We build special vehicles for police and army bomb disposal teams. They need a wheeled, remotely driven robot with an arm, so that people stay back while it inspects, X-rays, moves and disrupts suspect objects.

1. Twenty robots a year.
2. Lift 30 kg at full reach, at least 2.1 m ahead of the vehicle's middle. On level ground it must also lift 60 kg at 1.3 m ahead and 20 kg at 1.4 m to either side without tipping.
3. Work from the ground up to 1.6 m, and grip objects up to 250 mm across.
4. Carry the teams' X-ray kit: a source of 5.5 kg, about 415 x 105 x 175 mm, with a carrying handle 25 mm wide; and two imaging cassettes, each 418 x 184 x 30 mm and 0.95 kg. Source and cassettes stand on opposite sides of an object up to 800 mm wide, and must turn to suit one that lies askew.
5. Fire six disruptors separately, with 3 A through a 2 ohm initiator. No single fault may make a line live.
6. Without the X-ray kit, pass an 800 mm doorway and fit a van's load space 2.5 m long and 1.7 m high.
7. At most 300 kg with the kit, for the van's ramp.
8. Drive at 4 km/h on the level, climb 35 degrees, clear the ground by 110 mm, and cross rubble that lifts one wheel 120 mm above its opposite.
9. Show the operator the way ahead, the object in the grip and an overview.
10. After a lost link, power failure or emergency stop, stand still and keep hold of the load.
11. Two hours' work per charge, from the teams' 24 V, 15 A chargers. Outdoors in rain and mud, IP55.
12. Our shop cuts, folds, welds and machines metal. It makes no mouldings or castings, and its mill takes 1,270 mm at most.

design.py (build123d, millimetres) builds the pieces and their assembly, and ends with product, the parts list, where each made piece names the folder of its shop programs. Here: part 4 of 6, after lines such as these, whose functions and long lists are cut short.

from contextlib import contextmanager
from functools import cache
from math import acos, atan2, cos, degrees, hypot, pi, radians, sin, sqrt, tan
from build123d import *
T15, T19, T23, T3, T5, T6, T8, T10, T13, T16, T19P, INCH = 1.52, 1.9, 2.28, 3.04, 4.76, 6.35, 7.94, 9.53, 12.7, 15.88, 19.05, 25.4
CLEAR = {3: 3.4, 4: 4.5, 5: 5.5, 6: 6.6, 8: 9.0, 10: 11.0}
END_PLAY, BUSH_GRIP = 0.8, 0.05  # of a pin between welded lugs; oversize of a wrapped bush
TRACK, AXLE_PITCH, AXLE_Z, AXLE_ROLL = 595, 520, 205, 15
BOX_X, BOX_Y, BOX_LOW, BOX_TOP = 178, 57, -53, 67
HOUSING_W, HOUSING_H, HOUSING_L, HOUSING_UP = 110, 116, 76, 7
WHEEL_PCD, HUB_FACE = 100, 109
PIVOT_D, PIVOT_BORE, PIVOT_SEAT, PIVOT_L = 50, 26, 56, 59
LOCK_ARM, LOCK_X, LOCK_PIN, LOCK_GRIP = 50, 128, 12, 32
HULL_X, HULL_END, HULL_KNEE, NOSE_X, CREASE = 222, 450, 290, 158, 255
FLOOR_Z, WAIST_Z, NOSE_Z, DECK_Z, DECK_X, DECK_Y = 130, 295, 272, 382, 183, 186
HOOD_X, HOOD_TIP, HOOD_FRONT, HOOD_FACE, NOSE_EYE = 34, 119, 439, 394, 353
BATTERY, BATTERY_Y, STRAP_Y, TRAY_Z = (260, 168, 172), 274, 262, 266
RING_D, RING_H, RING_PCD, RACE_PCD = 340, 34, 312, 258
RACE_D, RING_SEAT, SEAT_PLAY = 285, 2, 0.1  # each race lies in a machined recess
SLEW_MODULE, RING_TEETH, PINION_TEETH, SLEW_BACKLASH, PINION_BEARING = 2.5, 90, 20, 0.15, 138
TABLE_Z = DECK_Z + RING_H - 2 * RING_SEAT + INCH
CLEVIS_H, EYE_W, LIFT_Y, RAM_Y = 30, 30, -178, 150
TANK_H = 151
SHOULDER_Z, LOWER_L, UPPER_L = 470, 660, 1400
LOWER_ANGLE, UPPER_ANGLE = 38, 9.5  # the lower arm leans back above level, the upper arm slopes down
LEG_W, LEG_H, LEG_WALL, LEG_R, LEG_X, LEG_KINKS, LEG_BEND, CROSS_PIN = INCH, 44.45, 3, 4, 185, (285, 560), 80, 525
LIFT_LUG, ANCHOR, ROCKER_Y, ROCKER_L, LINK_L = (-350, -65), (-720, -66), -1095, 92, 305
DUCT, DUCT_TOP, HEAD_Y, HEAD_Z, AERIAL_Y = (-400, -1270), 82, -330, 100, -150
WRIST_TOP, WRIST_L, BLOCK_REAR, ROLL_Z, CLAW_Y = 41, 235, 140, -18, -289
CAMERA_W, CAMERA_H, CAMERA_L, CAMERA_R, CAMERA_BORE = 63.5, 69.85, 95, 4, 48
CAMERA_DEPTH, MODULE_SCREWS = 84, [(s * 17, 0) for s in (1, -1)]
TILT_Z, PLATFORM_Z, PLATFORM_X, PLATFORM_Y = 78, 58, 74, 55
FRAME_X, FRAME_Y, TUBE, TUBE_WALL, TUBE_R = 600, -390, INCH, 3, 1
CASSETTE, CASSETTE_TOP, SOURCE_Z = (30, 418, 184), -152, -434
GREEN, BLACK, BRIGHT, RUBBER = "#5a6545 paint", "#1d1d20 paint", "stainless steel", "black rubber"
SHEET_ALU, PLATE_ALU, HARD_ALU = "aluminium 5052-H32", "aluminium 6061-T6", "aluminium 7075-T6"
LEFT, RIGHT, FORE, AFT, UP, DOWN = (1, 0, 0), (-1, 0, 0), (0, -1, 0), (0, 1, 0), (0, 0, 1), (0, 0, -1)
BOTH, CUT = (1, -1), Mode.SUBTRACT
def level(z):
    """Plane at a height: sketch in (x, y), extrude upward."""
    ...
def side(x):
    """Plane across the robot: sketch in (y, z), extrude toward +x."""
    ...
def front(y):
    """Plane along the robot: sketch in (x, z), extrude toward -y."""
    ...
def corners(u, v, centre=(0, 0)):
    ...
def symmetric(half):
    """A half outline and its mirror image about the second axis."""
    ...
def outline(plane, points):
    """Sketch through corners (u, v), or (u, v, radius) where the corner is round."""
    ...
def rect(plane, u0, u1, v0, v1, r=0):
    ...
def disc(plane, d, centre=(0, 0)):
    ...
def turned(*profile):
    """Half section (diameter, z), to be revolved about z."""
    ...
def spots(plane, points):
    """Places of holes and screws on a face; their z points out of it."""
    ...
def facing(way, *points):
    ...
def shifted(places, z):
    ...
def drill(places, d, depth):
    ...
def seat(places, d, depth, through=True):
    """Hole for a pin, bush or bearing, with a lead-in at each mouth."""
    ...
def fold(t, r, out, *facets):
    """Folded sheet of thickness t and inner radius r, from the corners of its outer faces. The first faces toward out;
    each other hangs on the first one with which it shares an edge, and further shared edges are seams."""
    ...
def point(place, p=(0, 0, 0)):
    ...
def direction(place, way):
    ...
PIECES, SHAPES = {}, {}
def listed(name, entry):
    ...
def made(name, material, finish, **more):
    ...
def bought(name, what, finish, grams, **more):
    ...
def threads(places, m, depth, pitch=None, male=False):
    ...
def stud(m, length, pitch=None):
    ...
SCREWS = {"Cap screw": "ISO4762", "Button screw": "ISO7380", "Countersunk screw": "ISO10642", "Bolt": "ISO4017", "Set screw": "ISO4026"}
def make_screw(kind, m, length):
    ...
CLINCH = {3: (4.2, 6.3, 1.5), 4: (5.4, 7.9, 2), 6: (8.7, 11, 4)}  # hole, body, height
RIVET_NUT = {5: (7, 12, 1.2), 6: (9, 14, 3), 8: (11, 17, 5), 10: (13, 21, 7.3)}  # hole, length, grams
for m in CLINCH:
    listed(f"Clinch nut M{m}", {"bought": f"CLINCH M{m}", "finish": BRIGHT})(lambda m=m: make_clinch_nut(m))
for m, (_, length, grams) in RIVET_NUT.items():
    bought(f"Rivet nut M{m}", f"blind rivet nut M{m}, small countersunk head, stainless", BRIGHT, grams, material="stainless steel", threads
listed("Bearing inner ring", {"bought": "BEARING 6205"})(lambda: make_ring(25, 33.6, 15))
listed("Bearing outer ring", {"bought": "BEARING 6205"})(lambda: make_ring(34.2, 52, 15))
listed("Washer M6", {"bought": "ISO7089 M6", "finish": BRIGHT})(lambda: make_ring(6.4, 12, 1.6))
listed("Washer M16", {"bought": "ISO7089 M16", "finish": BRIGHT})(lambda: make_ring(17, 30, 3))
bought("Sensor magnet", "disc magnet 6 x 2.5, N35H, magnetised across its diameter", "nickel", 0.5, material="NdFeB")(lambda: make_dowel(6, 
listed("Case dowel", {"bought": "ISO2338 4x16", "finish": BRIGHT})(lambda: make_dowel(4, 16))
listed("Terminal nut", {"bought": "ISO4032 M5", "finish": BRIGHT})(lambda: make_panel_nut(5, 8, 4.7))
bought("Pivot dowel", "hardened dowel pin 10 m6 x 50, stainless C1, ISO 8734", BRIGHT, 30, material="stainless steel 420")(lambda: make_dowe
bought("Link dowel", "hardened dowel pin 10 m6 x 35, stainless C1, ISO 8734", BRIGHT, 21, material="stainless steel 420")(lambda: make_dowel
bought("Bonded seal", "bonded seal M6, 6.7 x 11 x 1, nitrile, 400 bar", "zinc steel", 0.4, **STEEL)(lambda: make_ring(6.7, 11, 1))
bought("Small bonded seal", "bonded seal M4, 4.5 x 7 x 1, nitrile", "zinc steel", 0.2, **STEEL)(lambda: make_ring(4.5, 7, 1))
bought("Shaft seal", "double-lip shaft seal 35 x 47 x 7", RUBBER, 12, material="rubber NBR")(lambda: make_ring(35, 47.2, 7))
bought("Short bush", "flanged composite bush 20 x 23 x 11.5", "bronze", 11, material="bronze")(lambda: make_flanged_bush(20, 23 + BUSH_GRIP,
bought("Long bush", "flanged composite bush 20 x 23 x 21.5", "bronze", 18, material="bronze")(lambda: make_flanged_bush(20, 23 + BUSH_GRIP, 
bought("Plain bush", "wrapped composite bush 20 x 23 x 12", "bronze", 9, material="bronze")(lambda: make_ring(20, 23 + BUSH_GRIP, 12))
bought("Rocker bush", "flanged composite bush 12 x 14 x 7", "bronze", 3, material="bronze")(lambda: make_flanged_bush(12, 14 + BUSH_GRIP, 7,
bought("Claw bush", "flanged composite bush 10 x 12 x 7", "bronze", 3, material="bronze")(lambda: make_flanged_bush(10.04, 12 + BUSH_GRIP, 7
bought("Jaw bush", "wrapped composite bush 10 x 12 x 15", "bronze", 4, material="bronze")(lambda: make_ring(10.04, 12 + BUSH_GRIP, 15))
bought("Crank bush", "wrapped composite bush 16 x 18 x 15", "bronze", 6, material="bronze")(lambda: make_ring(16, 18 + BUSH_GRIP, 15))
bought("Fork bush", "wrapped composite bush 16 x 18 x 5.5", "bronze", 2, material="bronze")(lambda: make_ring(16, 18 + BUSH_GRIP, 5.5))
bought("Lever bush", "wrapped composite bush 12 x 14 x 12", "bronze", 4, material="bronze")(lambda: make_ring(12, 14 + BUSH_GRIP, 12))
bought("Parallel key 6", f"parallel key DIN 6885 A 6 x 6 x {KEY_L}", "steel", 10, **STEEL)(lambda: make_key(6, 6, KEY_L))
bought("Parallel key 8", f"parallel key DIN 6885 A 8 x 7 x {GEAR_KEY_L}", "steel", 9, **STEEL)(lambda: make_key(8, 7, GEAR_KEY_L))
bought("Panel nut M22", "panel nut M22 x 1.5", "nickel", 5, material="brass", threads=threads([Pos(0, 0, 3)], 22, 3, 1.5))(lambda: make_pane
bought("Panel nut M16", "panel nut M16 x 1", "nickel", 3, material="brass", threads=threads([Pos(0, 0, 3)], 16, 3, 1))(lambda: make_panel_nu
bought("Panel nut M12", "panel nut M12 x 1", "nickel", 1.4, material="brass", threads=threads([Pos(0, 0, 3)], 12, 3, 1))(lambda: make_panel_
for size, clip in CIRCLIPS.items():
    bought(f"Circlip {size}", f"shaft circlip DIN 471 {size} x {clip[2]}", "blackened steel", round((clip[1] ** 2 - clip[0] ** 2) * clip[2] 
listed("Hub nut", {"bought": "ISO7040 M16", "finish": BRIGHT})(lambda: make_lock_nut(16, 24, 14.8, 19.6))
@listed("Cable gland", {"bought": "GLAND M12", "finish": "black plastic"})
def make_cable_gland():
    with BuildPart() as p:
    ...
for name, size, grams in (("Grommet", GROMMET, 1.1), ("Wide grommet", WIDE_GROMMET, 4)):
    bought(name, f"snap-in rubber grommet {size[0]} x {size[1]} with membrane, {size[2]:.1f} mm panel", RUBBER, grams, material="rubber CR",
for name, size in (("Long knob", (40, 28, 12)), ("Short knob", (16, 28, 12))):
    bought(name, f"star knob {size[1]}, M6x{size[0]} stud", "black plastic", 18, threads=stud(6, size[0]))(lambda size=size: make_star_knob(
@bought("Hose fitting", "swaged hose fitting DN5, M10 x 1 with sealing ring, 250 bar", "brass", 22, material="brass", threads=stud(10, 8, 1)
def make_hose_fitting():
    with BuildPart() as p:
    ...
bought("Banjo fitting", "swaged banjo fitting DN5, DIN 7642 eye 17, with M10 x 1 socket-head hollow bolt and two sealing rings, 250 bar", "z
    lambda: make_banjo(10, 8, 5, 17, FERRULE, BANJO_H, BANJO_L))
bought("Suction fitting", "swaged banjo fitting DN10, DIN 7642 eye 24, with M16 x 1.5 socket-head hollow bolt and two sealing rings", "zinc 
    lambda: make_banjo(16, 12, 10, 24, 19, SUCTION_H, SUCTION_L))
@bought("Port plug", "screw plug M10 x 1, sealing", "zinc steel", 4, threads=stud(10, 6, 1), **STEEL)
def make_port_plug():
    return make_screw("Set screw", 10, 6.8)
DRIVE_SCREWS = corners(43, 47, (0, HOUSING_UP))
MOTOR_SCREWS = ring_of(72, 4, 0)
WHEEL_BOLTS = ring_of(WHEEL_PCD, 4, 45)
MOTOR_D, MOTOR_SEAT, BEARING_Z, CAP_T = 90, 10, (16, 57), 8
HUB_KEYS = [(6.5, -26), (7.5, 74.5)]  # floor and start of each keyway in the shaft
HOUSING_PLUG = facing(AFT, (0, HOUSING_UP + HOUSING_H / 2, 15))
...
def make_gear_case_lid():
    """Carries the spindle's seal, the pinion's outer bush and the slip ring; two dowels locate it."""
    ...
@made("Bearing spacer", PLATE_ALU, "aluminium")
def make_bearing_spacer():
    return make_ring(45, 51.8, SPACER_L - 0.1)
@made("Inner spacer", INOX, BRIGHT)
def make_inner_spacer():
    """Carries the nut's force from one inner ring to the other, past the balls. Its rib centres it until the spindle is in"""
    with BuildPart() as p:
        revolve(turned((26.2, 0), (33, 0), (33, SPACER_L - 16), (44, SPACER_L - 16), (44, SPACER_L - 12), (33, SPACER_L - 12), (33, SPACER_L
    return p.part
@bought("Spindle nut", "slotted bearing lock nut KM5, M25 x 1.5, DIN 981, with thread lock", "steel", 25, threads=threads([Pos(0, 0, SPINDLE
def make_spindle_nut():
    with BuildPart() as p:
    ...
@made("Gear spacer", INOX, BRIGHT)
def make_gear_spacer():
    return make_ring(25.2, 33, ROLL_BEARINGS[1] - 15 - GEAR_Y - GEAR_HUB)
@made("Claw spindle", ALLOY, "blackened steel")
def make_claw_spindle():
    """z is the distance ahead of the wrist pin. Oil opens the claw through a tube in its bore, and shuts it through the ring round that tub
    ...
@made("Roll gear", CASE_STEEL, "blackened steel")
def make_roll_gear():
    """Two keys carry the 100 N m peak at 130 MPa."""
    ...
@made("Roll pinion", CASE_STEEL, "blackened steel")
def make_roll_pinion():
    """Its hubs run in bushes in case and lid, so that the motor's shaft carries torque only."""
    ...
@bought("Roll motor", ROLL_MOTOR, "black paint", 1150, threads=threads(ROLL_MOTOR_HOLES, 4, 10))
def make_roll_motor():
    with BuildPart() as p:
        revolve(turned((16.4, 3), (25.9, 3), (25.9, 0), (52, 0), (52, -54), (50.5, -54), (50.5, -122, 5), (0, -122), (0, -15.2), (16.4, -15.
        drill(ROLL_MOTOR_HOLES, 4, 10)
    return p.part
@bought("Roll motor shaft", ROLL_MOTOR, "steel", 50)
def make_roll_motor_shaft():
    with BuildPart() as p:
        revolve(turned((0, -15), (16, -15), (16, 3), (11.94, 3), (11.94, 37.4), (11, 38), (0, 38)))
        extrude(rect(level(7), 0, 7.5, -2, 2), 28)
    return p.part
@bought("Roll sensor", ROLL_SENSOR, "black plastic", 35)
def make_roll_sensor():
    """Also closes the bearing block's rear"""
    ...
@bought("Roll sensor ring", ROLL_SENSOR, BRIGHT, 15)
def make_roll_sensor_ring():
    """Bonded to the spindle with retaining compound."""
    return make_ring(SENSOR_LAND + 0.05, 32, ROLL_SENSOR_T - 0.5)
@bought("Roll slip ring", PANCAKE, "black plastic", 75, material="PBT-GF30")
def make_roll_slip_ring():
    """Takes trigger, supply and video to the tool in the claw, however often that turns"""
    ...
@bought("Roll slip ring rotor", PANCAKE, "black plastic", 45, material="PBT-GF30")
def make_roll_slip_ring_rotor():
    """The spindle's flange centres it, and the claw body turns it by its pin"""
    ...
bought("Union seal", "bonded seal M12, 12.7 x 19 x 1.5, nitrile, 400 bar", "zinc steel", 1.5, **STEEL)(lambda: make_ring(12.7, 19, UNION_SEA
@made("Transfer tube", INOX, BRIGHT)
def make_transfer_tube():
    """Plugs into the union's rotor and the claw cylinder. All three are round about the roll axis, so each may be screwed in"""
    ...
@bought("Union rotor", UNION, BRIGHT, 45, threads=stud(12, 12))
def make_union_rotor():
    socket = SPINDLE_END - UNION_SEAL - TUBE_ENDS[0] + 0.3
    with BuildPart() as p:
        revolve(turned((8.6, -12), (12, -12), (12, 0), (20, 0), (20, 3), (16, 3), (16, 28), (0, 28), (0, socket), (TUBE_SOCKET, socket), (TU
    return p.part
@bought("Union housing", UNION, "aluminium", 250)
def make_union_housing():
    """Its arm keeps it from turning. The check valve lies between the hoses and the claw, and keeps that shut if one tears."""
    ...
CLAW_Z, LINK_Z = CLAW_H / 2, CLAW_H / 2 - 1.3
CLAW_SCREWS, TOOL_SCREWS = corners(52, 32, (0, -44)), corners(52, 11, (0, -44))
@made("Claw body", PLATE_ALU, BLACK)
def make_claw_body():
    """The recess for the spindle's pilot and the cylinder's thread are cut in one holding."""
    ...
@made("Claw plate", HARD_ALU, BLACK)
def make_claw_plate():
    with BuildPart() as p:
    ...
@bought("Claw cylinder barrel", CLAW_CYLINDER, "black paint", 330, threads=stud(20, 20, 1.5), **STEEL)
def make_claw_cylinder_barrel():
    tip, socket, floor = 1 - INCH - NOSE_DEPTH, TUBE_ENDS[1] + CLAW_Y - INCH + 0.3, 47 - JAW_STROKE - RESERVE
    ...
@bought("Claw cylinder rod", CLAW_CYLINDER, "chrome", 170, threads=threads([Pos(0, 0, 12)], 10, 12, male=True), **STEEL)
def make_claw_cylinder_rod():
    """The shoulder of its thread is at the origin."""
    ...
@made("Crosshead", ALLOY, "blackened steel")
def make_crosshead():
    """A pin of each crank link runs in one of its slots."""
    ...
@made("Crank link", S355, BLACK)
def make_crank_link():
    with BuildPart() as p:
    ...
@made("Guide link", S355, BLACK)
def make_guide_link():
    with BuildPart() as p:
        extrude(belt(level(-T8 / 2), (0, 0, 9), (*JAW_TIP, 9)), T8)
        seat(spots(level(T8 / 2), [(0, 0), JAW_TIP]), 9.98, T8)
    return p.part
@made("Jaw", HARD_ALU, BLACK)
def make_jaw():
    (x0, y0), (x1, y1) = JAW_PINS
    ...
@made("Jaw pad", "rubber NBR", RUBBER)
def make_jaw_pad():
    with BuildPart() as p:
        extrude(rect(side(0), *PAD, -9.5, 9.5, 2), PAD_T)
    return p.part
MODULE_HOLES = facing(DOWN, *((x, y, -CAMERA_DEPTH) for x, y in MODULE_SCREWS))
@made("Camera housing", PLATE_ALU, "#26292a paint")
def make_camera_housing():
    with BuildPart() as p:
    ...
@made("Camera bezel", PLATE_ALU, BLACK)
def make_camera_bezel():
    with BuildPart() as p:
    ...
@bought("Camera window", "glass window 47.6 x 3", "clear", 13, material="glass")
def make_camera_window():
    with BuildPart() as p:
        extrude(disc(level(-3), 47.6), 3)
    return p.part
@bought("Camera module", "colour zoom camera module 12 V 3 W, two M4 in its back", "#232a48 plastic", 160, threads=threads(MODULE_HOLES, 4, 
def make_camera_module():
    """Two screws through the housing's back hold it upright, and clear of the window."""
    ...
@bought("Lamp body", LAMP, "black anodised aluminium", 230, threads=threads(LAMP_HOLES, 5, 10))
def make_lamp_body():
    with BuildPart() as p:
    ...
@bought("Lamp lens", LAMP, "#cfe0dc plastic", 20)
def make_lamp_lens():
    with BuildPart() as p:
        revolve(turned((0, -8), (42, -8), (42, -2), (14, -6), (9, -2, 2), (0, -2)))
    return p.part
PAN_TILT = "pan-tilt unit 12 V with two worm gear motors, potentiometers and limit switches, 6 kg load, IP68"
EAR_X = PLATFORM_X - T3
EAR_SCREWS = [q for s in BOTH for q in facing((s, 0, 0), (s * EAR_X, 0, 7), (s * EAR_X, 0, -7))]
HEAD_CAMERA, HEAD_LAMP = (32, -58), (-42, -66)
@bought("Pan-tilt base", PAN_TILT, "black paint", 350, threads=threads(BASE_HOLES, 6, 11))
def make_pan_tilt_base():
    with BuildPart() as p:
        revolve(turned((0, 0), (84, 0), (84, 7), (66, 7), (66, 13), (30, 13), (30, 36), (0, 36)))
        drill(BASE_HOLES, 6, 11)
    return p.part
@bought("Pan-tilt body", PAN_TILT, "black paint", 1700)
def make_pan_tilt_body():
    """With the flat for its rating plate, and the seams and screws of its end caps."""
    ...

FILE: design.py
@bought("Pan-tilt shaft", PAN_TILT, "black paint", 250, threads=threads(EAR_SCREWS, 5, 9))
def make_pan_tilt_shaft():
    with BuildPart() as p:
        extrude(disc(side(-EAR_X), 20), 2 * EAR_X)
        for x in (-EAR_X, 59.2):
            extrude(disc(side(x), 34), EAR_X - 59.2)
        drill(EAR_SCREWS, 5, 9)
    return p.part


PLATFORM_HOLES = [(HEAD_CAMERA[0], HEAD_CAMERA[1] + y) for y in CAMERA_FEET] + [(HEAD_LAMP[0], HEAD_LAMP[1] + y) for y in LAMP_FEET]


@made("Platform", SHEET_ALU, "#2c2d31 paint")
def make_platform():
    """Origin on the tilt axis."""
    ear = lambda x: [(x, y, z) for y, z in symmetric([(PLATFORM_Y, PLATFORM_Z), (PLATFORM_Y, PLATFORM_Z - 16), (16, -18)])]
    with BuildPart() as p:
        fold(T3, 4, UP, [(x, y, PLATFORM_Z) for x, y in corners(PLATFORM_X, PLATFORM_Y)], ear(PLATFORM_X), ear(-PLATFORM_X))
        drill(shifted(EAR_SCREWS, T3), CLEAR[5], T3)
        drill(spots(level(PLATFORM_Z), PLATFORM_HOLES + corners(58, 42)), CLEAR[5], T3)
    return p.part


# ---------------------------------------------------------------- X-ray frame: origin amid the crossbar, on its underside

MOUNT_Y, BAR_END = FRAME_Y + TUBE / 2, FRAME_X - TUBE / 2
MOUNT_SCREWS = [(s * 41, TUBE / 2) for s in BOTH]
CORNER_PITCH = 27
CORNER_SCREWS = [(0, TUBE / 2), (0, TUBE / 2 - CORNER_PITCH), (-24, TUBE / 2), (-24 - CORNER_PITCH, TUBE / 2)]
KNOB_Z, HOOK_Z, HOLDER_Z = (-290, -320), SOURCE_Z + 62, (CASSETTE_TOP - 50, CASSETTE_TOP - 300)
SPOTTER_X, TIES, LEG_TIES = -523, (-500, -320, -126, 152, 320, 478), (-50, -236)
HANDLE_Z = SOURCE_Z + 65


def frame_tube(plane, length):
    for wall, mode in ((0, Mode.ADD), (TUBE_WALL, CUT)):
        extrude(rect(plane, -TUBE / 2 + wall, TUBE / 2 - wall, -TUBE / 2 + wall, TUBE / 2 - wall, max(TUBE_R - wall, 0)), length, mode=mode)


@made("Frame mount", SHEET_ALU, "#303238 paint")
def make_frame_mount():
    """In the claw's coordinates; the claw plate's screw heads locate it."""
    top = CLAW_Z + 2 * T6
    with BuildPart() as p:
        fold(T6, 10, UP, [(x, y, top) for x, y in symmetric([(70, -2), (92, -120), (92, MOUNT_Y)])], [(x, MOUNT_Y, z) for x, z in symmetric([(92, top), (92, -14)])])
        drill(spots(level(top), CLAW_SCREWS), 10.6, T6)
        drill(spots(level(top), TOOL_SCREWS), CLEAR[6], T6)
        drill(spots(front(MOUNT_Y), [(x, z - 4) for x, z in MOUNT_SCREWS]), 6, T6)
    return p.part


@made("Crossbar", "aluminium 6063-T6", "aluminium")
def make_crossbar():
    with BuildPart() as p:
        frame_tube(Plane((-BAR_END, 0, TUBE / 2), x_dir=AFT, z_dir=LEFT), 2 * BAR_END)
        drill(spots(front(-TUBE / 2), MOUNT_SCREWS), CLEAR[6], TUBE)
        drill(spots(front(-TUBE / 2), MOUNT_SCREWS), 11, TUBE_WALL)
        drill(spots(front(-TUBE / 2), [(s * (FRAME_X + x), z) for s in BOTH for x, z in CORNER_SCREWS[2:]]), CLEAR[5], TUBE)
        seat(facing(DOWN, (SPOTTER_X, 0, 0)), RIVET_NUT[5][0], TUBE_WALL, through=False)
    return p.part


def frame_leg(foot):
    frame_tube(level(foot), TUBE - foot)
    drill(spots(front(-TUBE / 2), CORNER_SCREWS[:2]), CLEAR[5], TUBE)


@made("Source leg", "aluminium 6063-T6", "aluminium")
def make_source_leg():
    with BuildPart() as p:
        frame_leg(HANDLE_Z + 24)
        drill(spots(front(-TUBE / 2), [(0, z) for z in KNOB_Z]), CLEAR[6], TUBE)
    return p.part


@made("Cassette leg", "aluminium 6063-T6", "aluminium")
def make_cassette_leg():
    with BuildPart() as p:
        frame_leg(HOLDER_Z[1] - 30)
        seat(spots(side(TUBE / 2), [(0, z) for z in HOLDER_Z]), RIVET_NUT[5][0], TUBE_WALL, through=False)
    return p.part


@made("Corner plate", SHEET_ALU, "aluminium")
def make_corner_plate():
    h = TUBE / 2
    with BuildPart() as p:
        extrude(outline(front(T3 / 2), [(h, TUBE, 2), (-62, TUBE, 2), (-62, 0, 2), (-h, 0, 2), (-h, -26, 2), (h, -26, 2)]), T3)
        drill(spots(front(-T3 / 2), CORNER_SCREWS), CLEAR[5], T3)
    return p.part


@made("Corner insert", PLATE_ALU, "aluminium")
def make_corner_insert():
    """Fills a tube's end, so that the corner screws clamp solid metal"""
    with BuildPart() as p:
        extrude(rect(level(-CORNER_PITCH - 6), -T19P / 2, T19P / 2, -T19P / 2, T19P / 2), CORNER_PITCH + 12)
        drill(spots(front(-T19P / 2), [(0, 0), (0, -CORNER_PITCH)]), 5, T19P)
    return p.part


@bought("Tube plug", "plug for square tube 25.4 x 3", "black plastic", 4, material="LDPE")
def make_tube_plug():
    with BuildPart() as p:
        extrude(rect(level(0), -TUBE / 2, TUBE / 2, -TUBE / 2, TUBE / 2, 1.5), 2.5)
        inner = TUBE / 2 - TUBE_WALL + 0.02
        extrude(rect(level(-6), -inner, inner, -inner, inner, 1), 6)
    return p.part


def clamp_bar(hole):
    with BuildPart() as p:
        extrude(rect(front(T6), -11, 11, HOOK_Z - 9, KNOB_Z[0] + 12, 3), T6)
        drill(spots(front(0), [(0, z) for z in (*KNOB_Z, HOOK_Z)]), hole, T6)
    return p.part


@made("Clamp bar", PLATE_ALU, BLACK)
def make_clamp_bar():
    return clamp_bar(CLEAR[6])


@made("Clamp nut bar", PLATE_ALU, BLACK)
def make_clamp_nut_bar():
    return clamp_bar(6)


SOURCE = "pulsed X-ray source 270 kV with 14.4 V battery and aiming laser"


@bought("X-ray source", SOURCE, "#232326 plastic", 4500)
def make_xray_source():
    """Its tube lies along x; the origin is under the clamp."""
    with BuildPart() as p:
        revolve(outline(level(0), [(-192, 0), (-192, 25, 2), (-156, 25), (-150, 45, 24), (90, 45), (90, 0)]), Axis.X)
        extrude(rect(side(84), -52, 52, -64, 92, 10), 62)
        extrude(outline(front(TUBE / 2), [(-68, 36), (-46, 88, 10), (90, 88), (90, 65), (-30, 65, 8), (-26, 36)]), TUBE)
        extrude(outline(front(42), [(-66, -68), (138, -68), (134, -52), (-58, -52)]), 84)
        extrude(rect(level(-54), -40, 100, -14, 14), 14)
        for at in corners(92, 32, (36, 0)):
            extrude(disc(level(-73), 12, at), 5)
        revolve(rect(level(0), -31, -30, 44.3, 46), Axis.X, mode=CUT)
        drill([q for s in BOTH for q in facing((0, s, 0), *((x, s * TUBE / 2, z) for x, z in ((-22, 78), (70, 77), (-44, 52))))], 7, 3)
        extrude(disc(level(92), 10, (98, -36)), 6)
        extrude(disc(side(146), 8, (0, -30)), 26)
    return p.part


@bought("Source battery", SOURCE, "#2a2a2d plastic", 800)
def make_source_battery():
    with BuildPart() as p:
        extrude(outline(front(38), [(152, -14), (204, -14, 8), (204, 86, 10), (152, 88)]), 76)
        for y in (38, -36):
            extrude(rect(front(y), 152, 205, 43, 45), 2, mode=CUT)
            extrude(rect(front(y), 168, 192, 50, 68, 3), 2, mode=CUT)
            extrude(rect(front(y), 176, 205, 76, 80), 2, mode=CUT)
    return p.part


@bought("Battery shoe", SOURCE, "yellow plastic", 40)
def make_battery_shoe():
    with BuildPart() as p:
        extrude(rect(side(146), -40, 40, -14, 88, 6), 6)
    return p.part


@bought("Source key", SOURCE, "red plastic", 10)
def make_source_key():
    with BuildPart() as p:
        extrude(disc(level(92), 24, (106, -14)), 11)
    return p.part


@bought("Laser band", SOURCE, "aluminium", 50)
def make_laser_band():
    with BuildPart() as p:
        revolve(outline(level(0), [(-122, 45), (-122, 47), (-84, 47), (-84, 45)]), Axis.X)
    return p.part


@bought("Aiming laser", SOURCE, "#3b3d43 plastic", 150)
def make_aiming_laser():
    with BuildPart() as p:
        extrude(outline(side(-208), symmetric([(16, 47), (24, 55), (24, 74), (16, 82)])), 138)
        extrude(disc(level(82), 16, (-142, 0)), 6, taper=25)
        extrude(disc(level(88), 5, (-142, 0)), 10)
    return p.part


HOLDER_LOW = CASSETTE_TOP - 2 * CASSETTE[2]
HOLDER_Y, CASSETTE_LIFT, PEG = CASSETTE[1] / 2 + 0.5 + T6 + T3, 8, 3.5  # the holder's half width; room over the cassettes, to lift one off its pegs
HOLDER_KNOBS = [(T3 + 14, s * 80) for s in BOTH]
GUIDE_SCREWS = [(T3 + 14, -z) for z in (36, CASSETTE[2] - 36)]
GUIDES = [Pos(0, s * (HOLDER_Y - T3 - T6 / 2), CASSETTE_TOP - k * CASSETTE[2]) for s in BOTH for k in (0, 1)]
CASSETTE_SCREWS = [q for s in BOTH for k in (0, 1) for q in facing((0, s, 0), *((x, s * HOLDER_Y, CASSETTE_TOP - k * CASSETTE[2] + z) for x, z in GUIDE_SCREWS))]


@made("Cassette spacer", PLATE_ALU, "aluminium")
def make_cassette_spacer():
    with BuildPart() as p:
        extrude(rect(level(HOLDER_Z[1] - 20), 0, T19P, -TUBE / 2, TUBE / 2), HOLDER_Z[0] - HOLDER_Z[1] + 40)
        drill(spots(side(T19P), [(0, z) for z in HOLDER_Z]), CLEAR[5], T19P)
    return p.part


@made("Cassette holder", SHEET_ALU, BLACK)
def make_cassette_holder():
    """Its back lies on the spacer at x = 0."""
    y, top, low, lip = HOLDER_Y, CASSETTE_TOP + CASSETTE_LIFT + T3, HOLDER_LOW - T3, 26
    back = [(y, top), (-y, top), (-y, low), (y, low)]
    with BuildPart() as p:
        fold(T3, 4, RIGHT, [(0, *q) for q in back], *([(0, *a), (0, *b), (lip, *b), (lip, *a)] for a, b in zip(back, [*back[1:], back[0]])))
        drill(spots(side(T3), [(0, z) for z in HOLDER_Z]), CLEAR[5], T3)
        drill(spots(level(top), HOLDER_KNOBS), CLINCH[6][0], T3)
        drill(spots(level(HOLDER_LOW), HOLDER_KNOBS), CLEAR[6], T3)
        drill(CASSETTE_SCREWS, CLEAR[4], T3)
        for s in BOTH:
            extrude(rect(side(0), s * 40, s * 170, low + 45, top - 45, 15), T3, mode=CUT)
    return p.part


@made("Cassette guide", PLATE_ALU, BLACK)
def make_cassette_guide():
    with BuildPart() as p:
        extrude(rect(front(T6 / 2), T3 + 4, T3 + 4 + CASSETTE[0], 8 - CASSETTE[2], -8, 2), T6)
        drill(spots(front(-T6 / 2), GUIDE_SCREWS), 4, T6)
    return p.part


@bought("Cassette", "imaging plate cassette 418 x 184, stacking, with two pegs and two sockets", "#38393e plastic", 950)
def make_cassette():
    """With the engraved cross by which the source is aimed. The two knobs press into the upper one's sockets; backed off, they free both."""
    t, w, h = CASSETTE
    with BuildPart() as p:
        extrude(rect(side(T3 + 4), -w / 2, w / 2, -h, 0, 3), t)
        for mark in ((-1.5, 1.5, -h + 6, -6), (-120, 120, -h / 2 - 1.5, -h / 2 + 1.5)):
            extrude(rect(side(T3 + t + 3.6), *mark), 1, mode=CUT)
        for at in HOLDER_KNOBS:
            extrude(disc(level(-h - PEG + 0.5), 6, at), PEG - 0.5)
        drill(spots(level(0), HOLDER_KNOBS), 6.4, PEG)
    return p.part


@bought("Frame camera", "bullet camera 12 V 1 W on a ball mount with M5 stud", "black paint", 70, threads=stud(5, 12))
def make_frame_camera():
    with BuildPart() as p:
        revolve(turned((0, -12), (5, -12), (5, 0), (18, 0), (18, 5), (7, 6), (14, 12, 4), (14, 18, 4), (6, 22), (6, 27), (23, 28), (23, 84, 2), (15, 84), (15, 82), (0, 82)))
        for d, x, length in ((4, 6, 8), (13, 14, 9)):  # the ball's thumb screw
            extrude(disc(side(x), d, (0, 15)), length)
    return p.part


@bought("Cable tie", "cable tie 4.8 x 200", "black plastic", 1, material="PA6", flexible=True)
def make_cable_tie():
    """Round the tube, with the cable on its -y face; the tube runs along z."""
    h = TUBE / 2
    with BuildPart() as p:
        for grow, mode in ((1.2, Mode.ADD), (0, CUT)):
            g = h + grow
            extrude(outline(level(-2.4), [(g, g), (-g, g), (-g, -g), (0, -g - 7.4, 4 + grow), (g, -g)]), 4.8, mode=mode)
        extrude(rect(level(-3.5), -4, 4, h + 1, h + 6), 7)
    return p.part


# ---------------------------------------------------------------- where the links stand

HULL = Pos()
AXLES = {"front axle": ENDS[0] * Pos(0, -AXLE_PITCH, AXLE_Z), "rear axle": ENDS[1] * Pos(0, -AXLE_PITCH, AXLE_Z)}
TURRET = Pos(0, 0, TABLE_Z)
LOWER = Pos(0, 0, SHOULDER_Z) * Rot(LOWER_ANGLE, 0, 0)
UPPER = LOWER * Pos(0, LOWER_L, 0) * Rot(UPPER_ANGLE - LOWER_ANGLE, 0, 0)
WRIST = UPPER * Pos(0, -UPPER_L, 0) * Rot(-UPPER_ANGLE, 0, 0)
CLAW = WRIST * Pos(0, CLAW_Y, ROLL_Z)
FRAME = CLAW * Pos(0, FRAME_Y, -4)
HEAD = UPPER * Pos(0, HEAD_Y, HEAD_Z)
AHEAD, ACROSS = Rot(90, 0, 0), Plane.YZ.location  # these turn a piece's z to -y and to +x, with its y up


def aimed(a, b):
    """At a, with z toward b and x across the robot."""
    return Plane(a, x_dir=LEFT, z_dir=Vector(b) - Vector(a)).location


def knee(a, ra, b, rb):
    """The lower point that lies ra from a and rb from b, in the arm's plane."""
    a, b = Vector(a), Vector(b)
    d, u = (b - a).length, (b - a).normalized()
    along = (ra * ra - rb * rb + d * d) / (2 * d)
    return tuple(a + u * along + u.cross(Vector(LEFT)) * sqrt(ra * ra - along * along))


CRANK_AT, ROCKER_AT = point(WRIST, (0, *CRANK_PIN)), point(UPPER, (0, ROCKER_Y, 0))
KNEE_AT = knee(CRANK_AT, LINK_L, ROCKER_AT, ROCKER_L)
ROCKER, LINK = aimed(ROCKER_AT, KNEE_AT) * Rot(180, 0, 0), aimed(CRANK_AT, KNEE_AT) * Rot(90, 0, 0)
RAMS = {  # base pin and rod pin, and the links that carry them
    "Lift": (point(TURRET, (0, LIFT_Y, CLEVIS_H)), point(UPPER, (0, *LIFT_LUG)), "turret", "upper arm"),
    "Shoulder": (point(TURRET, (0, RAM_Y, CLEVIS_H)), point(LOWER, (0, CROSS_PIN, 0)), "turret", "lower arm"),
    "Wrist": (point(UPPER, (0, *ANCHOR)), KNEE_AT, "upper arm", "wrist link"),
}

# ---------------------------------------------------------------- assembly, step by step

COPIES, BODIES, JOINS, JOINTS, LOOPS, COUPLES, DRIVES, STOPS, ORDER = {}, {"hull": []}, [], [], [], [], [], [], []
BENCH = [ORDER]


def stand(name, body, place):
    COPIES.setdefault(name, []).append(place)
    BODIES.setdefault(body, []).append(copy := f"{name}-{len(COPIES[name])}")
    return copy

@cache
def box_of(name):
    return SHAPES[name]().bounding_box(optimal=False).size


def length_along(copy, way):
    name, _, number = copy.rpartition("-")
    local = direction(COPIES[name][int(number) - 1].inverse(), Vector(way).normalized())
    return round(sum(abs(u) * v for u, v in zip(local, box_of(name))))


def step(copies, way, **how):
    """Unless it has a path of its own, a piece travels its own length and a little more."""
    if not {"path", "in_place"} & set(how):
        how = {"from": [round(v, 5) for v in Vector(way).normalized()], "travel": how.get("travel") or length_along(copies[0], way) + 8, **how}
    BENCH[-1].append({"put": copies, **how})


def fit(name, body, *places, way=UP, **how):
    """Puts copies on a body. They come from way, in their own coordinates. press=copy, weld=[copies] and so on are their joins."""
    joins = {kind: how.pop(kind) for kind in ("press", "weld", "glue", "clamp", "crimp", "snap", "tie") if kind in how}
    copies, by_way = [stand(name, body, place) for place in places], {}
    for copy, place in zip(copies, places):
        by_way.setdefault(tuple(round(v, 5) for v in direction(place, way)), []).append(copy)
        JOINS.extend([copy, other, kind] for kind, others in joins.items() for other in ([others] if isinstance(others, str) else others))
    for world, together in by_way.items():
        step(together, world, **how)
    return copies if len(copies) > 1 else copies[0]


def fit_unit(way, *parts, **how):
    """The parts (name, body, place) of one bought unit go in together, from way in the first one's coordinates."""
    copies = [stand(*part) for part in parts]
    step(copies, direction(parts[0][2], way), **how)
    return copies


def screw(kind, m, length, body, place, pattern, **how):
    name = f"{kind} M{m}x{length}" + ", thread lock"
    if name not in PIECES:
        listed(name, {"bought": f"{SCREWS[kind]} M{m}x{length}", "finish": BRIGHT})(lambda: make_screw(kind, m, length))
    return fit(name, body, *on_each([place], pattern), **how)


@contextmanager
def built_aside(name, place=HULL, way=UP, travel=250, **how):
    BENCH.append([])
    yield
    steps = BENCH.pop()
    BENCH[-1].append({"group": name, "steps": steps})
    step([f"@{name}"], direction(place, way), **(how or {"travel": travel}))


def joint(name, on, moves, at, axis, span=None, kind="hinge", **more):
    JOINTS.append({"name": name, "type": kind, "on": on, "moves": moves, "at": at, "axis": axis, **({"range": span} if span else {}), **more})


def drive(name, by, rated, peak, speed, **more):
    # Spring-applied brakes hold wheels, turret and claw roll; load-holding valves are the brake of arm and claw, worms that of the head
    DRIVES.append({"joint": name, "by": by, "rated": rated, "peak": peak, "speed": speed, "brake": True, **more})


def pin_with_clip(name, d, body, place, half, **how):
    """A headed pin goes in from the left, and its circlip on from the right."""
    pin = fit(name, body, place * Pos(half, 0, 0) * ACROSS)
    fit(f"Circlip {d}", body, place * Pos(-half - END_PLAY - 0.05, 0, 0) * Rot(0, -90, 0), snap=pin, **how)
    return pin


def panel_mount(name, body, place, grip, m):
    fit(name, body, place)
    fit(f"Panel nut M{m}", body, place * Pos(0, 0, -grip) * Rot(180, 0, 0))


def clinch_nuts(sheet, body, place, m, t, pattern):
    """Pressed in behind the holes of a pattern."""
    fit(f"Clinch nut M{m}", body, *(place * q * Pos(0, 0, -t) * Rot(180, 0, 0) for q in pattern), press=sheet)


def rivet_nuts(tube, body, place, m, pattern):
    fit(f"Rivet nut M{m}", body, *on_each([place], pattern), crimp=tube)  # upset behind the wall by a blind-nut tool


def line_clamps(body, place, clamps):
    fit("Line clamp", body, *on_each([place], clamps))
    screw("Button screw", 4, 16, body, place, on_each(clamps, spots(level(LINE_H), LINE_SCREWS)))


def locked_pin(body, at, bearing):
    """A link pin, with the screw through its head that keeps it from turning."""
    place = at * Rot(bearing, 0, 0)
    pin_with_clip("Link pin", 16, body, place, SMALL_X + T13)
    screw("Button screw", 4, 8, body, place, spots(side(SMALL_X + T13 + 3), [(LOCK_SCREW, 0)]))


def terminals(body, places, grip):
    """Behind the panel each post has its bush, a nut, its lead's lug and a second nut."""
    for k, post in enumerate(places):
        fit(("Red terminal", "Black terminal")[k % 2], body, post)
    for name, height in (("Terminal bush", BUSH_FLANGE), ("Terminal nut", 4.7), ("Ring lug", LUG_T), ("Terminal nut", 4.7)):
        fit(name, body, *(post * Pos(0, 0, -grip) * Rot(0, 180, 0) for post in places), travel=POST_L)
        grip += height


def bearing(place, way, fixed, turning, **how):
    return fit_unit(way, ("Bearing outer ring", fixed, place), ("Bearing inner ring", turning, place), **how)


def angle_sensor(body, place, spacer=0):
    if spacer:
        fit("Sensor spacer", body, place)
    fit("Angle sensor", body, place * Pos(0, 0, spacer))
    screw("Button screw", 3, 12 if spacer else 8, body, place, spots(level(spacer + 3), SENSOR_SCREWS))


def sensor_magnet(body, place, pin):
    """On a pin's end, with z out of it."""
    fit("Sensor magnet", body, place * Pos(0, 0, HOLDER_H - 2.5), glue=fit("Magnet holder", body, place, glue=pin))


def circuit_board(name, body, place, holes):
    fit("Board standoff", body, *on_each([place], spots(level(0), holes)))
    fit(name, body, place * Pos(0, 0, BOARD_TOP - 1.6))
    return on_each([place], spots(level(BOARD_TOP), holes))


def camera_inside(body, place):
    housing = fit("Camera housing", body, place)
    fit("Cable gland", body, place * Pos(0, 0, -CAMERA_L) * Rot(180, 0, 0))
    fit("Camera module", body, place)
    back = shifted(MODULE_HOLES, CAMERA_L - CAMERA_DEPTH)
    fit("Small bonded seal", body, *on_each([place], back))
    screw("Cap screw", 4, 20, body, place, shifted(back, 1))
    fit("Camera window", body, place, glue=housing)


def camera_front(body, place, length):
    fit("Camera bezel", body, place)
    screw("Button screw", 4, length, body, place, spots(level(T5), BEZEL_SCREWS))


def camera(body, place):
    with built_aside(f"{body} camera", place, AFT):
        camera_inside(body, place)
        camera_front(body, place, 12)


def lamp(body, place):
    fit_unit(AFT, ("Lamp body", body, place), ("Lamp lens", body, place))


def wheel_drive(name, body, place):
    with built_aside(f"{name} drive", place):
        housing = fit("Middle housing" if body == "hull" else "Drive housing", body, place)
        inner = bearing(place * Pos(0, 0, BEARING_Z[0]), UP, body, name)
        shaft = fit("Hub shaft", name, place, press=inner[1])
        outer = bearing(place * Pos(0, 0, BEARING_Z[1]), UP, body, name)
        JOINS.append([outer[1], shaft, "press"])
        for (floor, start), out in zip(HUB_KEYS, (-50, 75)):
            fit("Parallel key 6", name, place * Pos(0, floor, start), press=shaft, path=[direction(place, (0, 12, 0)), direction(place, (0, 0, out))])
        cap = fit("Seal cap", body, place * Pos(0, 0, HOUSING_L))
        fit("Shaft seal", body, place * Pos(0, 0, HOUSING_L + 1), press=cap)
        motor = fit_unit(DOWN, ("Wheel motor", body, place), ("Wheel motor output", name, place))
        screw("Cap screw", 6, 90, body, place, spots(level(HOUSING_L + CAP_T), MOTOR_SCREWS))
    screw("Cap screw", 8, 90, body, place, spots(level(HOUSING_L), DRIVE_SCREWS))
    if body != "hull":
        fit("Housing plug", body, *on_each([place], HOUSING_PLUG))
    joint(name, body, name, point(place), LEFT)
    drive(name, motor, 75, 150, 384)
    return housing


def wheel(name, place):
    with built_aside(f"{name} hub", place, travel=75):
        fit("Seal sleeve", name, place, way=DOWN, press=fit("Wheel hub", name, place * Rot(0, 0, 90)))
    fit("Washer M16", name, place * Pos(0, 0, 114))
    fit("Hub nut", name, place * Pos(0, 0, 117))
    centre = point(place, (0, 0, TRACK / 2 - BOX_X))
    _, tyre = fit_unit(UP, ("Rim", name, place * Pos(0, 0, TRACK / 2 - BOX_X)), ("Tyre", name, Pos(*centre) * ACROSS))
    weight = WEIGHT_H if name.startswith("rear") else 0
    if weight:
        fit("Wheel weight", name, place * Pos(0, 0, HUB_FACE + 3))
    screw("Bolt", 10, 70 if weight else 20, name, place, spots(level(HUB_FACE + 3 + weight), WHEEL_BOLTS))
    return [name, tyre]


WHEELS = {f"{row} {hand} wheel": (body, Pos(0, y, AXLE_Z) * end * Pos(BOX_X, 0, 0) * ACROSS)
          for row, body, y in (("front", "front axle", -AXLE_PITCH), ("middle", "hull", 0), ("rear", "rear axle", AXLE_PITCH)) for hand, end in zip(("left", "right"), ENDS)}


def build_hull():
    floor = fit("Hull floor", "hull", HULL)
    bulkheads = fit("Bulkhead", "hull", *ENDS, weld=floor)
    ribs = [fit("Hull rib", "hull", *(end * Pos(0, s * RIB_Y, 0) for s in BOTH), way=LEFT, weld=[floor, bulkhead]) for end, bulkhead in zip(ENDS, bulkheads)]
    fit("Battery chock", "hull", *on_each(ENDS, [Pos(0, s * (BATTERY[1] / 2 + 6.3) - BATTERY_Y, FLOOR_TOP) for s in BOTH]), weld=floor)
    fit("Floor pad", "hull", *on_each(ENDS, spots(level(FLOOR_TOP), STRAP_SCREWS)), weld=floor)
    ends = fit("Hull end", "hull", *ENDS, weld=floor)
    for end, plate in zip(ENDS, ends):
        fit("Lock anchor", "hull", end, weld=[floor, plate])
    sides = []
    for k, end in enumerate(ENDS, 1):
        with built_aside(f"hull side {k}", end, LEFT):
            sides.append(fit("Hull side", "hull", end, weld=[floor, *ends, *ribs[k - 1]]))
            clinch_nuts(sides[-1], "hull", end, 4, T3, on_each(SIDE_LATCHES, spots(level(0), ANCHOR_SCREWS)) + COLLAR_HOLES)
    seats = [axle * Pos(0, PIVOT_START + 3.2, 0) * Rot(-90, 0, 0) for axle in AXLES.values()]
    bosses = [fit("Pivot boss", "hull", at, way=DOWN, weld=end) for at, end in zip(seats, ends)]
    for at, boss in zip(seats, bosses):
        fit("Pivot bush", "hull", at * Rot(180, 0, 0), at * Pos(0, 0, PIVOT_L), press=boss, travel=30)
    for (name, (body, place)), wall in zip([w for w in WHEELS.items() if w[1][0] == "hull"], sides):
        wheel_drive(name, body, place)
        fit("Drive collar", body, place * Pos(0, 0, HULL_X - BOX_X), glue=wall)
        screw("Button screw", 4, 10, body, place, spots(level(HULL_X - BOX_X + COLLAR_T), COLLAR_SCREWS))
    for latch in on_each(ENDS, LATCHES):
        fit("Latch anchor", "hull", latch)
        screw("Button screw", 4, 8, "hull", latch, spots(level(1.5), ANCHOR_SCREWS))
    for end, wall in zip(ENDS, sides):
        fit("Deck seal", "hull", end, way=RIGHT, glue=wall)


def build_axle(body, axle):
    pivot = axle * Rot(-90, 0, 0)
    with built_aside(body, axle, FORE):
        back = fit("Axle back", body, axle)
        fit("Axle pivot", body, pivot, weld=back)
        channel = fit("Axle channel", body, axle, way=FORE, weld=back)
        for x, way in ((BOX_IN, LEFT), (-BOX_X, RIGHT)):
            fit("Axle end", body, axle * Pos(x, 0, 0), way=way, weld=[channel, back])
        fit("Axle lug", body, *(axle * Pos(s * x, LUG_EYE[0] + 1, BOX_TOP) for s in BOTH for x in TOP_LUGS), weld=channel)
        fit("Axle lug", body, *(axle * Pos(s * LOW_LUGS, -BOX_Y, BOX_LOW + 16) * AHEAD for s in BOTH), weld=channel)
        fit("Tow loop", body, *(axle * Pos(s * LOOP_X, -26, BOX_LOW - T8 / 2) for s in BOTH), way=DOWN, weld=channel)
        for name, (on, place) in WHEELS.items():
            if on == body:
                wheel_drive(name, body, place)
        fit("Axle hatch", body, axle * Pos(0, 0, BOX_TOP))
        screw("Button screw", 3, 16, body, axle, spots(level(BOX_TOP + T13), HATCH_SCREWS))
        fit("Rubbing strip", body, axle * Pos(0, -BOX_Y, 0), way=FORE)
        screw("Button screw", 3, 6, body, axle, spots(front(-BOX_Y - T15), SLOT_SCREWS))
        with built_aside(f"{body} terminals", travel=40):
            fit("Terminal plate", body, axle)
            terminals(body, on_each([axle], spots(level(BOX_TOP + POST_PLATE_T), POSTS)), POST_PLATE_T + BUSH_NECK)
        screw("Button screw", 3, 8, body, axle, spots(level(BOX_TOP + POST_PLATE_T), POST_PLATE_SCREWS) + spots(front(-BOX_Y - POST_PLATE_T), APRON_SCREWS))
        fit("Grommet", body, axle * AXLE_WAY * Pos(0, 0, (T23 - T3) / 2), snap=channel)
    lever = axle * Pos(0, PIVOT_END + T13, 0) * AHEAD
    with built_aside(f"{body} lever", path=[direction(axle, (0, 10, 0)), (0, 0, 260)]):
        fit("Lever bush", body, lever * Pos(0, -LOCK_ARM, T13 / 2 - 6), press=fit("Stop lever", body, lever))
    screw("Cap screw", 6, 25, body, pivot, spots(level(PIVOT_END + T13), LEVER_SCREWS))
    build_roll_lock(body, axle)


def build_roll_lock(body, axle):
    """The fork goes over the lever, and the barrel swings down into the anchor."""
    barrel, rod, along = f"{body} lock barrel", f"{body} lock rod", direction(axle, AFT)
    base, tip = (axle * Pos(x, LOCK_Y, -LOCK_ARM) * Rot(0, 0, 90) for x in (LOCK_X, 0))
    place = Plane(point(base), x_dir=direction(axle, FORE), z_dir=direction(axle, RIGHT)).location
    parts = fit_unit(UP, ("Roll lock barrel", barrel, place), ("Roll lock rod", rod, place), turn={"at": point(tip), "axis": direction(axle, FORE), "angle": 16},
                     path=[direction(axle, move) for move in ((4, 0, 4.4), (32, 0, 9.4), (0, 32, 0), (-60, 0, 0), (0, 0, 260))])
    pin_with_clip("Lock pin", LOCK_PIN, "hull", base, LOCK_GRIP / 2)
    pin_with_clip("Lock pin", LOCK_PIN, rod, tip, LOCK_GRIP / 2, path=[direction(axle, move) for move in ((0, -6, 0), (-70, 0, 0), (0, 30, 0), (0, 0, 260))])
    joint(f"{body} roll", "hull", body, point(axle), along, [-AXLE_ROLL, AXLE_ROLL], holds_by=parts)
    joint(f"{barrel} swing", "hull", barrel, point(base), along)
    joint(f"{body} lock", barrel, rod, point(tip), direction(place, UP), [round(v, 2) for v in LOCK_TRAVEL], "slide")
    LOOPS.append({"between": [rod, body], "at": point(tip), "axis": along})
    STOPS.extend({"joint": f"{body} roll", "at": s * AXLE_ROLL, "between": parts} for s in BOTH)


def build_electrics():
    fit("Tray pillar", "hull", *spots(level(FLOOR_TOP), PILLARS))
    screw("Button screw", 6, 16, "hull", HULL, facing(DOWN, *((x, y, FLOOR_Z) for x, y in PILLARS)))
    fit("Tray mount", "hull", *spots(level(TRAY_Z - 15), PILLARS))
    top = Pos(0, 0, TRAY_Z + T5)
    with built_aside("tray"):
        fit("Electronics tray", "hull", Pos(0, 0, TRAY_Z))
        for name, (_, size, _, places) in UNITS.items():
            seats = [Pos(*at, TRAY_Z) * Rot(180, 0, 0) if name in HUNG else top * Pos(*at) for at in places]
            fit(name, "hull", *seats)
            screw("Button screw", 4, 8, "hull", HULL, on_each(seats, spots(level(UNIT_FOOT), unit_screws(size))))
        for name, at, holes in (("Node board", BOARD_AT, BOARD_HOLES), ("Firing board", FIRING_AT, FIRING_HOLES)):
            screw("Button screw", 3, 6, "hull", HULL, circuit_board(name, "hull", top * Pos(*at), holes))
    screw("Button screw", 6, 12, "hull", top, spots(level(0), PILLARS))
    for end in ENDS:
        battery = fit("Battery", "hull", end * Pos(0, -BATTERY_Y, FLOOR_TOP))
        posts = [end * Pos(x, y - BATTERY_Y, FLOOR_TOP + BATTERY[2]) for x, y in BATTERY_POLES]
        if end is ENDS[1]:
            fit("Battery fuse", "hull", posts.pop() * end, clamp=battery)
        fit("Post clamp", "hull", *posts, clamp=battery)
        with built_aside(f"battery strap {ENDS.index(end) + 1}"):
            strap = fit("Battery strap", "hull", at := end * Pos(0, STRAP_SCREWS[0][1], FLOOR_TOP))
            fit("Battery pad", "hull", at * Pos(0, 0, BATTERY[2] - 0.6), way=DOWN, glue=strap)
        screw("Bolt", 8, 12, "hull", end, spots(level(PAD_TOP + T3), STRAP_SCREWS))
    fit("Deck", "hull", HULL)
    screw("Cap screw", 8, 35, "hull", HULL, spots(level(DECK_Z), DECK_SCREWS))


def build_covers():
    for name, end in zip(("Nose cover", "Tail cover"), ENDS):
        with built_aside(name.lower(), end, SLOPE.z_dir + Vector(UP)):
            cover = fit(name, "hull", end)
            clinch_nuts(cover, "hull", end, 4, T23, on_each(LATCHES, spots(level(STAND_OFF), KEEPER_SCREWS)))
            if name == "Nose cover":
                build_nose(cover)
            else:
                for part, (u, v, m) in TAIL_PARTS.items():
                    panel_mount(part, "hull", end * NOSE.location * Pos(u, v), T23, m)
            keepers = fit("Latch keeper", "hull", *on_each([end], LATCHES))
            screw("Button screw", 4, 6, "hull", end, on_each(LATCHES, spots(level(STAND_OFF + 1.5), KEEPER_SCREWS)))
            fit("Cover seal", "hull", end, way=DOWN, glue=cover)
        for latch, keeper in zip(LATCHES, keepers):  # the rubber is stretched and hooked into both forks, not clamped
            fit("Draw latch", "hull", end * latch * Pos(0, 0, LATCH_Z) * Rot(-90, 0, 0), way=FORE, clamp=[keeper, keeper.replace("keeper", "anchor")])


def build_nose(cover):
    fit("Hood pad", "hull", HULL, weld=cover)
    clinch_nuts(cover, "hull", HULL, 4, T23, spots(NOSE, FACE_SCREWS))
    clinch_nuts(cover, "hull", HULL, 3, T23, spots(NOSE, symmetric(PANEL_SCREWS)))
    fit("Hood seal", "hull", HULL, glue=cover)
    eye, face = Pos(0, -HOOD_FACE, NOSE_EYE) * AHEAD, front(-HOOD_FACE - T23)
    with built_aside("nose camera"):
        camera_inside("hull", eye)
        fit("Face seal", "hull", HULL, glue=fit("Hood face", "hull", HULL, way=FORE))
        camera_front("hull", eye * Pos(0, 0, T23), 16)
        fit("Driving lamp", "hull", *spots(front(-HOOD_FACE), HOOD_LAMPS), way=DOWN)
        screw("Button screw", 3, 6, "hull", HULL, spots(face, HOOD_LAMP_SCREWS))
    screw("Button screw", 4, 8, "hull", HULL, spots(NOSE.offset(T23), FACE_SCREWS))
    for s, panel, parts in ((1, "Left panel", ("Large socket", "Small socket", "Stop button")), (-1, "Right panel", ("Sounder", "Small socket"))):
        fit(panel, "hull", NOSE.location)
        screw("Button screw", 3, 6, "hull", HULL, spots(NOSE.offset(T15), [(s * u, v) for u, v in PANEL_SCREWS]))
        for part, (u, v, m) in zip(parts, PANEL_HOLES[s]):
            panel_mount(part, "hull", NOSE.location * Pos(s * u, v, T15), T15 + T23, m)
    with built_aside("camera hood", travel=100):
        hood = fit("Camera hood", "hull", HULL)
        for k, foot in enumerate(HOOD_FEET, 1):
            with built_aside(f"hood foot {k}", foot, DOWN, 40):
                clinch_nuts(fit("Hood foot", "hull", foot, weld=hood), "hull", foot, 4, T23, FOOT_SCREWS)
    screw("Button screw", 4, 8, "hull", HULL, on_each(HOOD_FEET, shifted(FOOT_SCREWS, T23)))
    screw("Button screw", 4, 8, "hull", HULL, spots(level(HOOD_Z), HOOD_SCREWS))


def build_turret():
    ring = Pos(0, 0, DECK_Z - RING_SEAT)
    fit_unit(UP, ("Slip ring", "hull", ring), ("Slip ring rotor", "turret", ring))
    screw("Cap screw", 5, 16, "hull", ring, spots(level(4), SLIP_RING_SCREWS))
    race, _ = fit_unit(UP, ("Slewing ring inner race", "hull", ring), ("Slewing ring outer race", "turret", ring))
    screw("Cap screw", 8, 35, "hull", ring, spots(level(RING_H - 12.7), RACE_SCREWS))
    with built_aside("turret table"):
        table = fit("Turret table", "turret", TURRET)
        lugs = [(x, fit("Shoulder lug", "turret", TURRET * end * Pos(x, 0, 0), weld=table), end) for x in (LUG_IN - T13, LUG_OUT) for end in ENDS]
        for x in (CLEVIS_X, -CLEVIS_X - T13):
            fit("Clevis lug", "turret", *(TURRET * Pos(x, y, 0) for y in (LIFT_Y, RAM_Y)), weld=table)
        fit("Cable entry seal", "turret", TURRET, press=table)
        for x, lug_copy, end in lugs:
            at = TURRET * end * (Pos(LUG_OUT, 0, SHOULDER_H) * Rot(0, -90, 0) if x == LUG_OUT else Pos(LUG_IN, 0, SHOULDER_H) * ACROSS)
            name, at = ("Plain bush", at * Pos(0, 0, -12.3)) if end is ENDS[0] else ("Short bush", at)
            fit(name, "turret", at, press=lug_copy, path=[direction(at, (0, 0, 14)), (0, 0, 60)])
    screw("Cap screw", 8, 30, "turret", TURRET, spots(level(-9), RING_SCREWS))
    screw("Cap screw", 5, 30, "turret", TURRET, spots(level(0), ROTOR_SCREWS))
    screw("Bolt", 10, 16, "turret", TURRET, spots(level(0), EYE_BOLTS))
    fit("Access plug", "turret", TURRET * Pos(*ACCESS[0]), press=table)
    at = TURRET * Pos(*PINION_AT)
    with built_aside("slew drive"):
        motor = fit_unit(UP, ("Slew motor", "turret", at), ("Slew motor shaft", "slew pinion", at * Rot(0, 0, PINION_BEARING)))
        fit("Slew relief valve", "turret", *on_each([at], RELIEF_PORTS))
        pinion = fit("Slew pinion", "slew pinion", at * Pos(0, 0, PINION_Z) * Rot(0, 0, PINION_BEARING), way=DOWN)
        end = at * Pos(0, 0, PINION_Z) * Rot(180, 0, 0)
        fit("Pinion washer", "slew pinion", end)
        screw("Countersunk screw", 6, 20, "slew pinion", end, [Pos(0, 0, T5)])
    screw("Cap screw", 8, 25, "turret", TURRET, spots(level(10), SLEW_SCREWS))
    joint("turret", "hull", "turret", point(TURRET), UP, [-220, 220])  # set by the controller, from the slew motor's potentiometer
    joint("slew pinion", "turret", "slew pinion", point(at), UP)
    COUPLES.append({"follows": "slew pinion", "drive": "turret", "ratio": -RING_TEETH / PINION_TEETH, "between": [pinion, race]})
    drive("turret", motor, 400, 520, 15)


def build_hydraulics():
    fit("Power pack", "turret", TURRET * Pos(*PACK_AT), path=[(0, 0, 60), (0, -30, 0), (0, 0, 400)])
    screw("Cap screw", 8, 25, "turret", TURRET, spots(level(10), PACK_SCREWS))
    with built_aside("tank", path=[(0, 0, 5), (0, -400, 0)]):
        floor = fit("Tank floor", "turret", TURRET)
        wall = fit("Tank front", "turret", TURRET, weld=floor)
        back = fit("Tank back", "turret", TURRET, weld=[floor, wall])
        bosses = [fit(name, "turret", TURRET * port * Pos(0, 0, -T3) * Rot(180, 0, 0), weld=sheet)
                  for name, port, sheet in (("Small tank boss", RETURN, back), ("Large tank boss", SUCTION, back), ("Large tank boss", SIGHT, wall))]
        fit("Suction pipe", "turret", TURRET * Pos(0, 0, SUCTION_Z), weld=bosses[1], travel=TANK_H)
        fit("Tank rim", "turret", TURRET * Pos(0, 0, TANK_H), weld=[wall, back])
        fit("Sight plug", "turret", TURRET * SIGHT)
        fit("Hose fitting", "turret", TURRET * RETURN)
    fit("Suction fitting", "turret", TURRET * SUCTION, path=[(-14, 0, 0), (0, -45, 0), (-80, 0, 0), (0, -400, 0)])
    fit("Bonded seal", "turret", *on_each([TURRET], spots(level(T6), TANK_SCREWS)))
    screw("Cap screw", 6, 20, "turret", TURRET, spots(level(T6 + 1), TANK_SCREWS))
    fit("Tank gasket", "turret", TURRET * Pos(0, 0, TANK_H + T10 - 0.15))
    fit("Tank lid", "turret", TURRET * Pos(0, 0, LID_Z))
    lid = TURRET * Pos(0, 0, LID_Z + T10)
    screw("Button screw", 5, 20, "turret", lid, spots(level(0), LID_SCREWS))
    fit("Filler cap", "turret", lid * Pos(*FILLER_AT))
    fit("Tank cock", "turret", lid * Pos(*COCK_AT))
    screw("Button screw", 4, 8, "turret", lid, spots(level(0), LID_PLUGS))
    fit("Holding valve block", "turret", lid)
    screw("Cap screw", 6, 30, "turret", lid, spots(level(20), HOLD_SCREWS))
    fit("Hose clamp", "turret", lid)
    screw("Bolt", 6, 45, "turret", lid, spots(level(35), CLAMP_SCREWS))
    with built_aside("valve block"):
        fit("Valve manifold", "turret", TURRET)
        fit("Port plug", "turret", *on_each([TURRET], GALLERY_ENDS))
        fit("Hose fitting", "turret", *on_each([TURRET], FRONT_PORTS))
        fit("Banjo fitting", "turret", *on_each([TURRET], SIDE_PORTS))
        for y in VALVES:
            fit("Solenoid valve", "turret", TURRET * Pos(0, y, MANIFOLD_H))
        screw("Cap screw", 4, 30, "turret", TURRET, spots(level(MANIFOLD_H + 22), [(x, y + v) for y in VALVES for x, v in VALVE_SCREWS]))
    screw("Cap screw", 6, 25, "turret", TURRET, spots(level(MANIFOLD_EAR[2]), MANIFOLD_SCREWS[:1]))
    screw("Cap screw", 6, 50, "turret", TURRET, spots(level(MANIFOLD_H - 6.5), MANIFOLD_SCREWS[1:]))
    fit("Banjo fitting", "turret", TURRET * INLET, path=[(0, 0, 78), (-12, 0, 0), (0, -12, 0), (-400, 0, 0)])
    with built_aside("valve cover", travel=HOUSE_H + 8):
        fit("Driver base", "turret", TURRET * Pos(0, 0, HOUSE_H), weld=fit("Valve cover", "turret", TURRET))
    screw("Button screw", 5, 10, "turret", TURRET, spots(level(T23), HOUSE_SCREWS))
    roof = TURRET * Pos(0, 0, HOUSE_H + T5)
    fit("Driver gasket", "turret", roof)
    fit("Cover standoff", "turret", *circuit_board("Node board", "turret", roof * Pos(*DRIVER_AT), BOARD_HOLES))
    with built_aside("driver cover", travel=DRIVER_H + 8):
        fit("Grommet", "turret", *on_each([roof], shifted(DRIVER_WAYS, (T23 - T19) / 2)), snap=fit("Driver cover", "turret", roof))
    screw("Button screw", 3, 6, "turret", roof, spots(level(DRIVER_H), DRIVER_BOARD))


def cylinder(name, way, **how):
    base, tip, on, to = RAMS[name]
    barrel, rod, place, length = f"{name.lower()} barrel", f"{name.lower()} rod", aimed(base, tip), (Vector(tip) - Vector(base)).length
    parts = fit_unit(way, (f"{name} cylinder barrel", barrel, place), (f"{name} cylinder rod", rod, place * Pos(0, 0, length)), **how)
    _, _, stroke, closed, *_ = CYLINDERS[name]
    joint(f"{barrel} swing", on, barrel, base, LEFT)
    joint(f"{name.lower()} cylinder", barrel, rod, tip, direction(place, UP), [round(closed - length, 1), round(closed + stroke - length, 1)], "slide")
    LOOPS.append({"between": [rod, to], "at": tip, "axis": LEFT})
    return parts
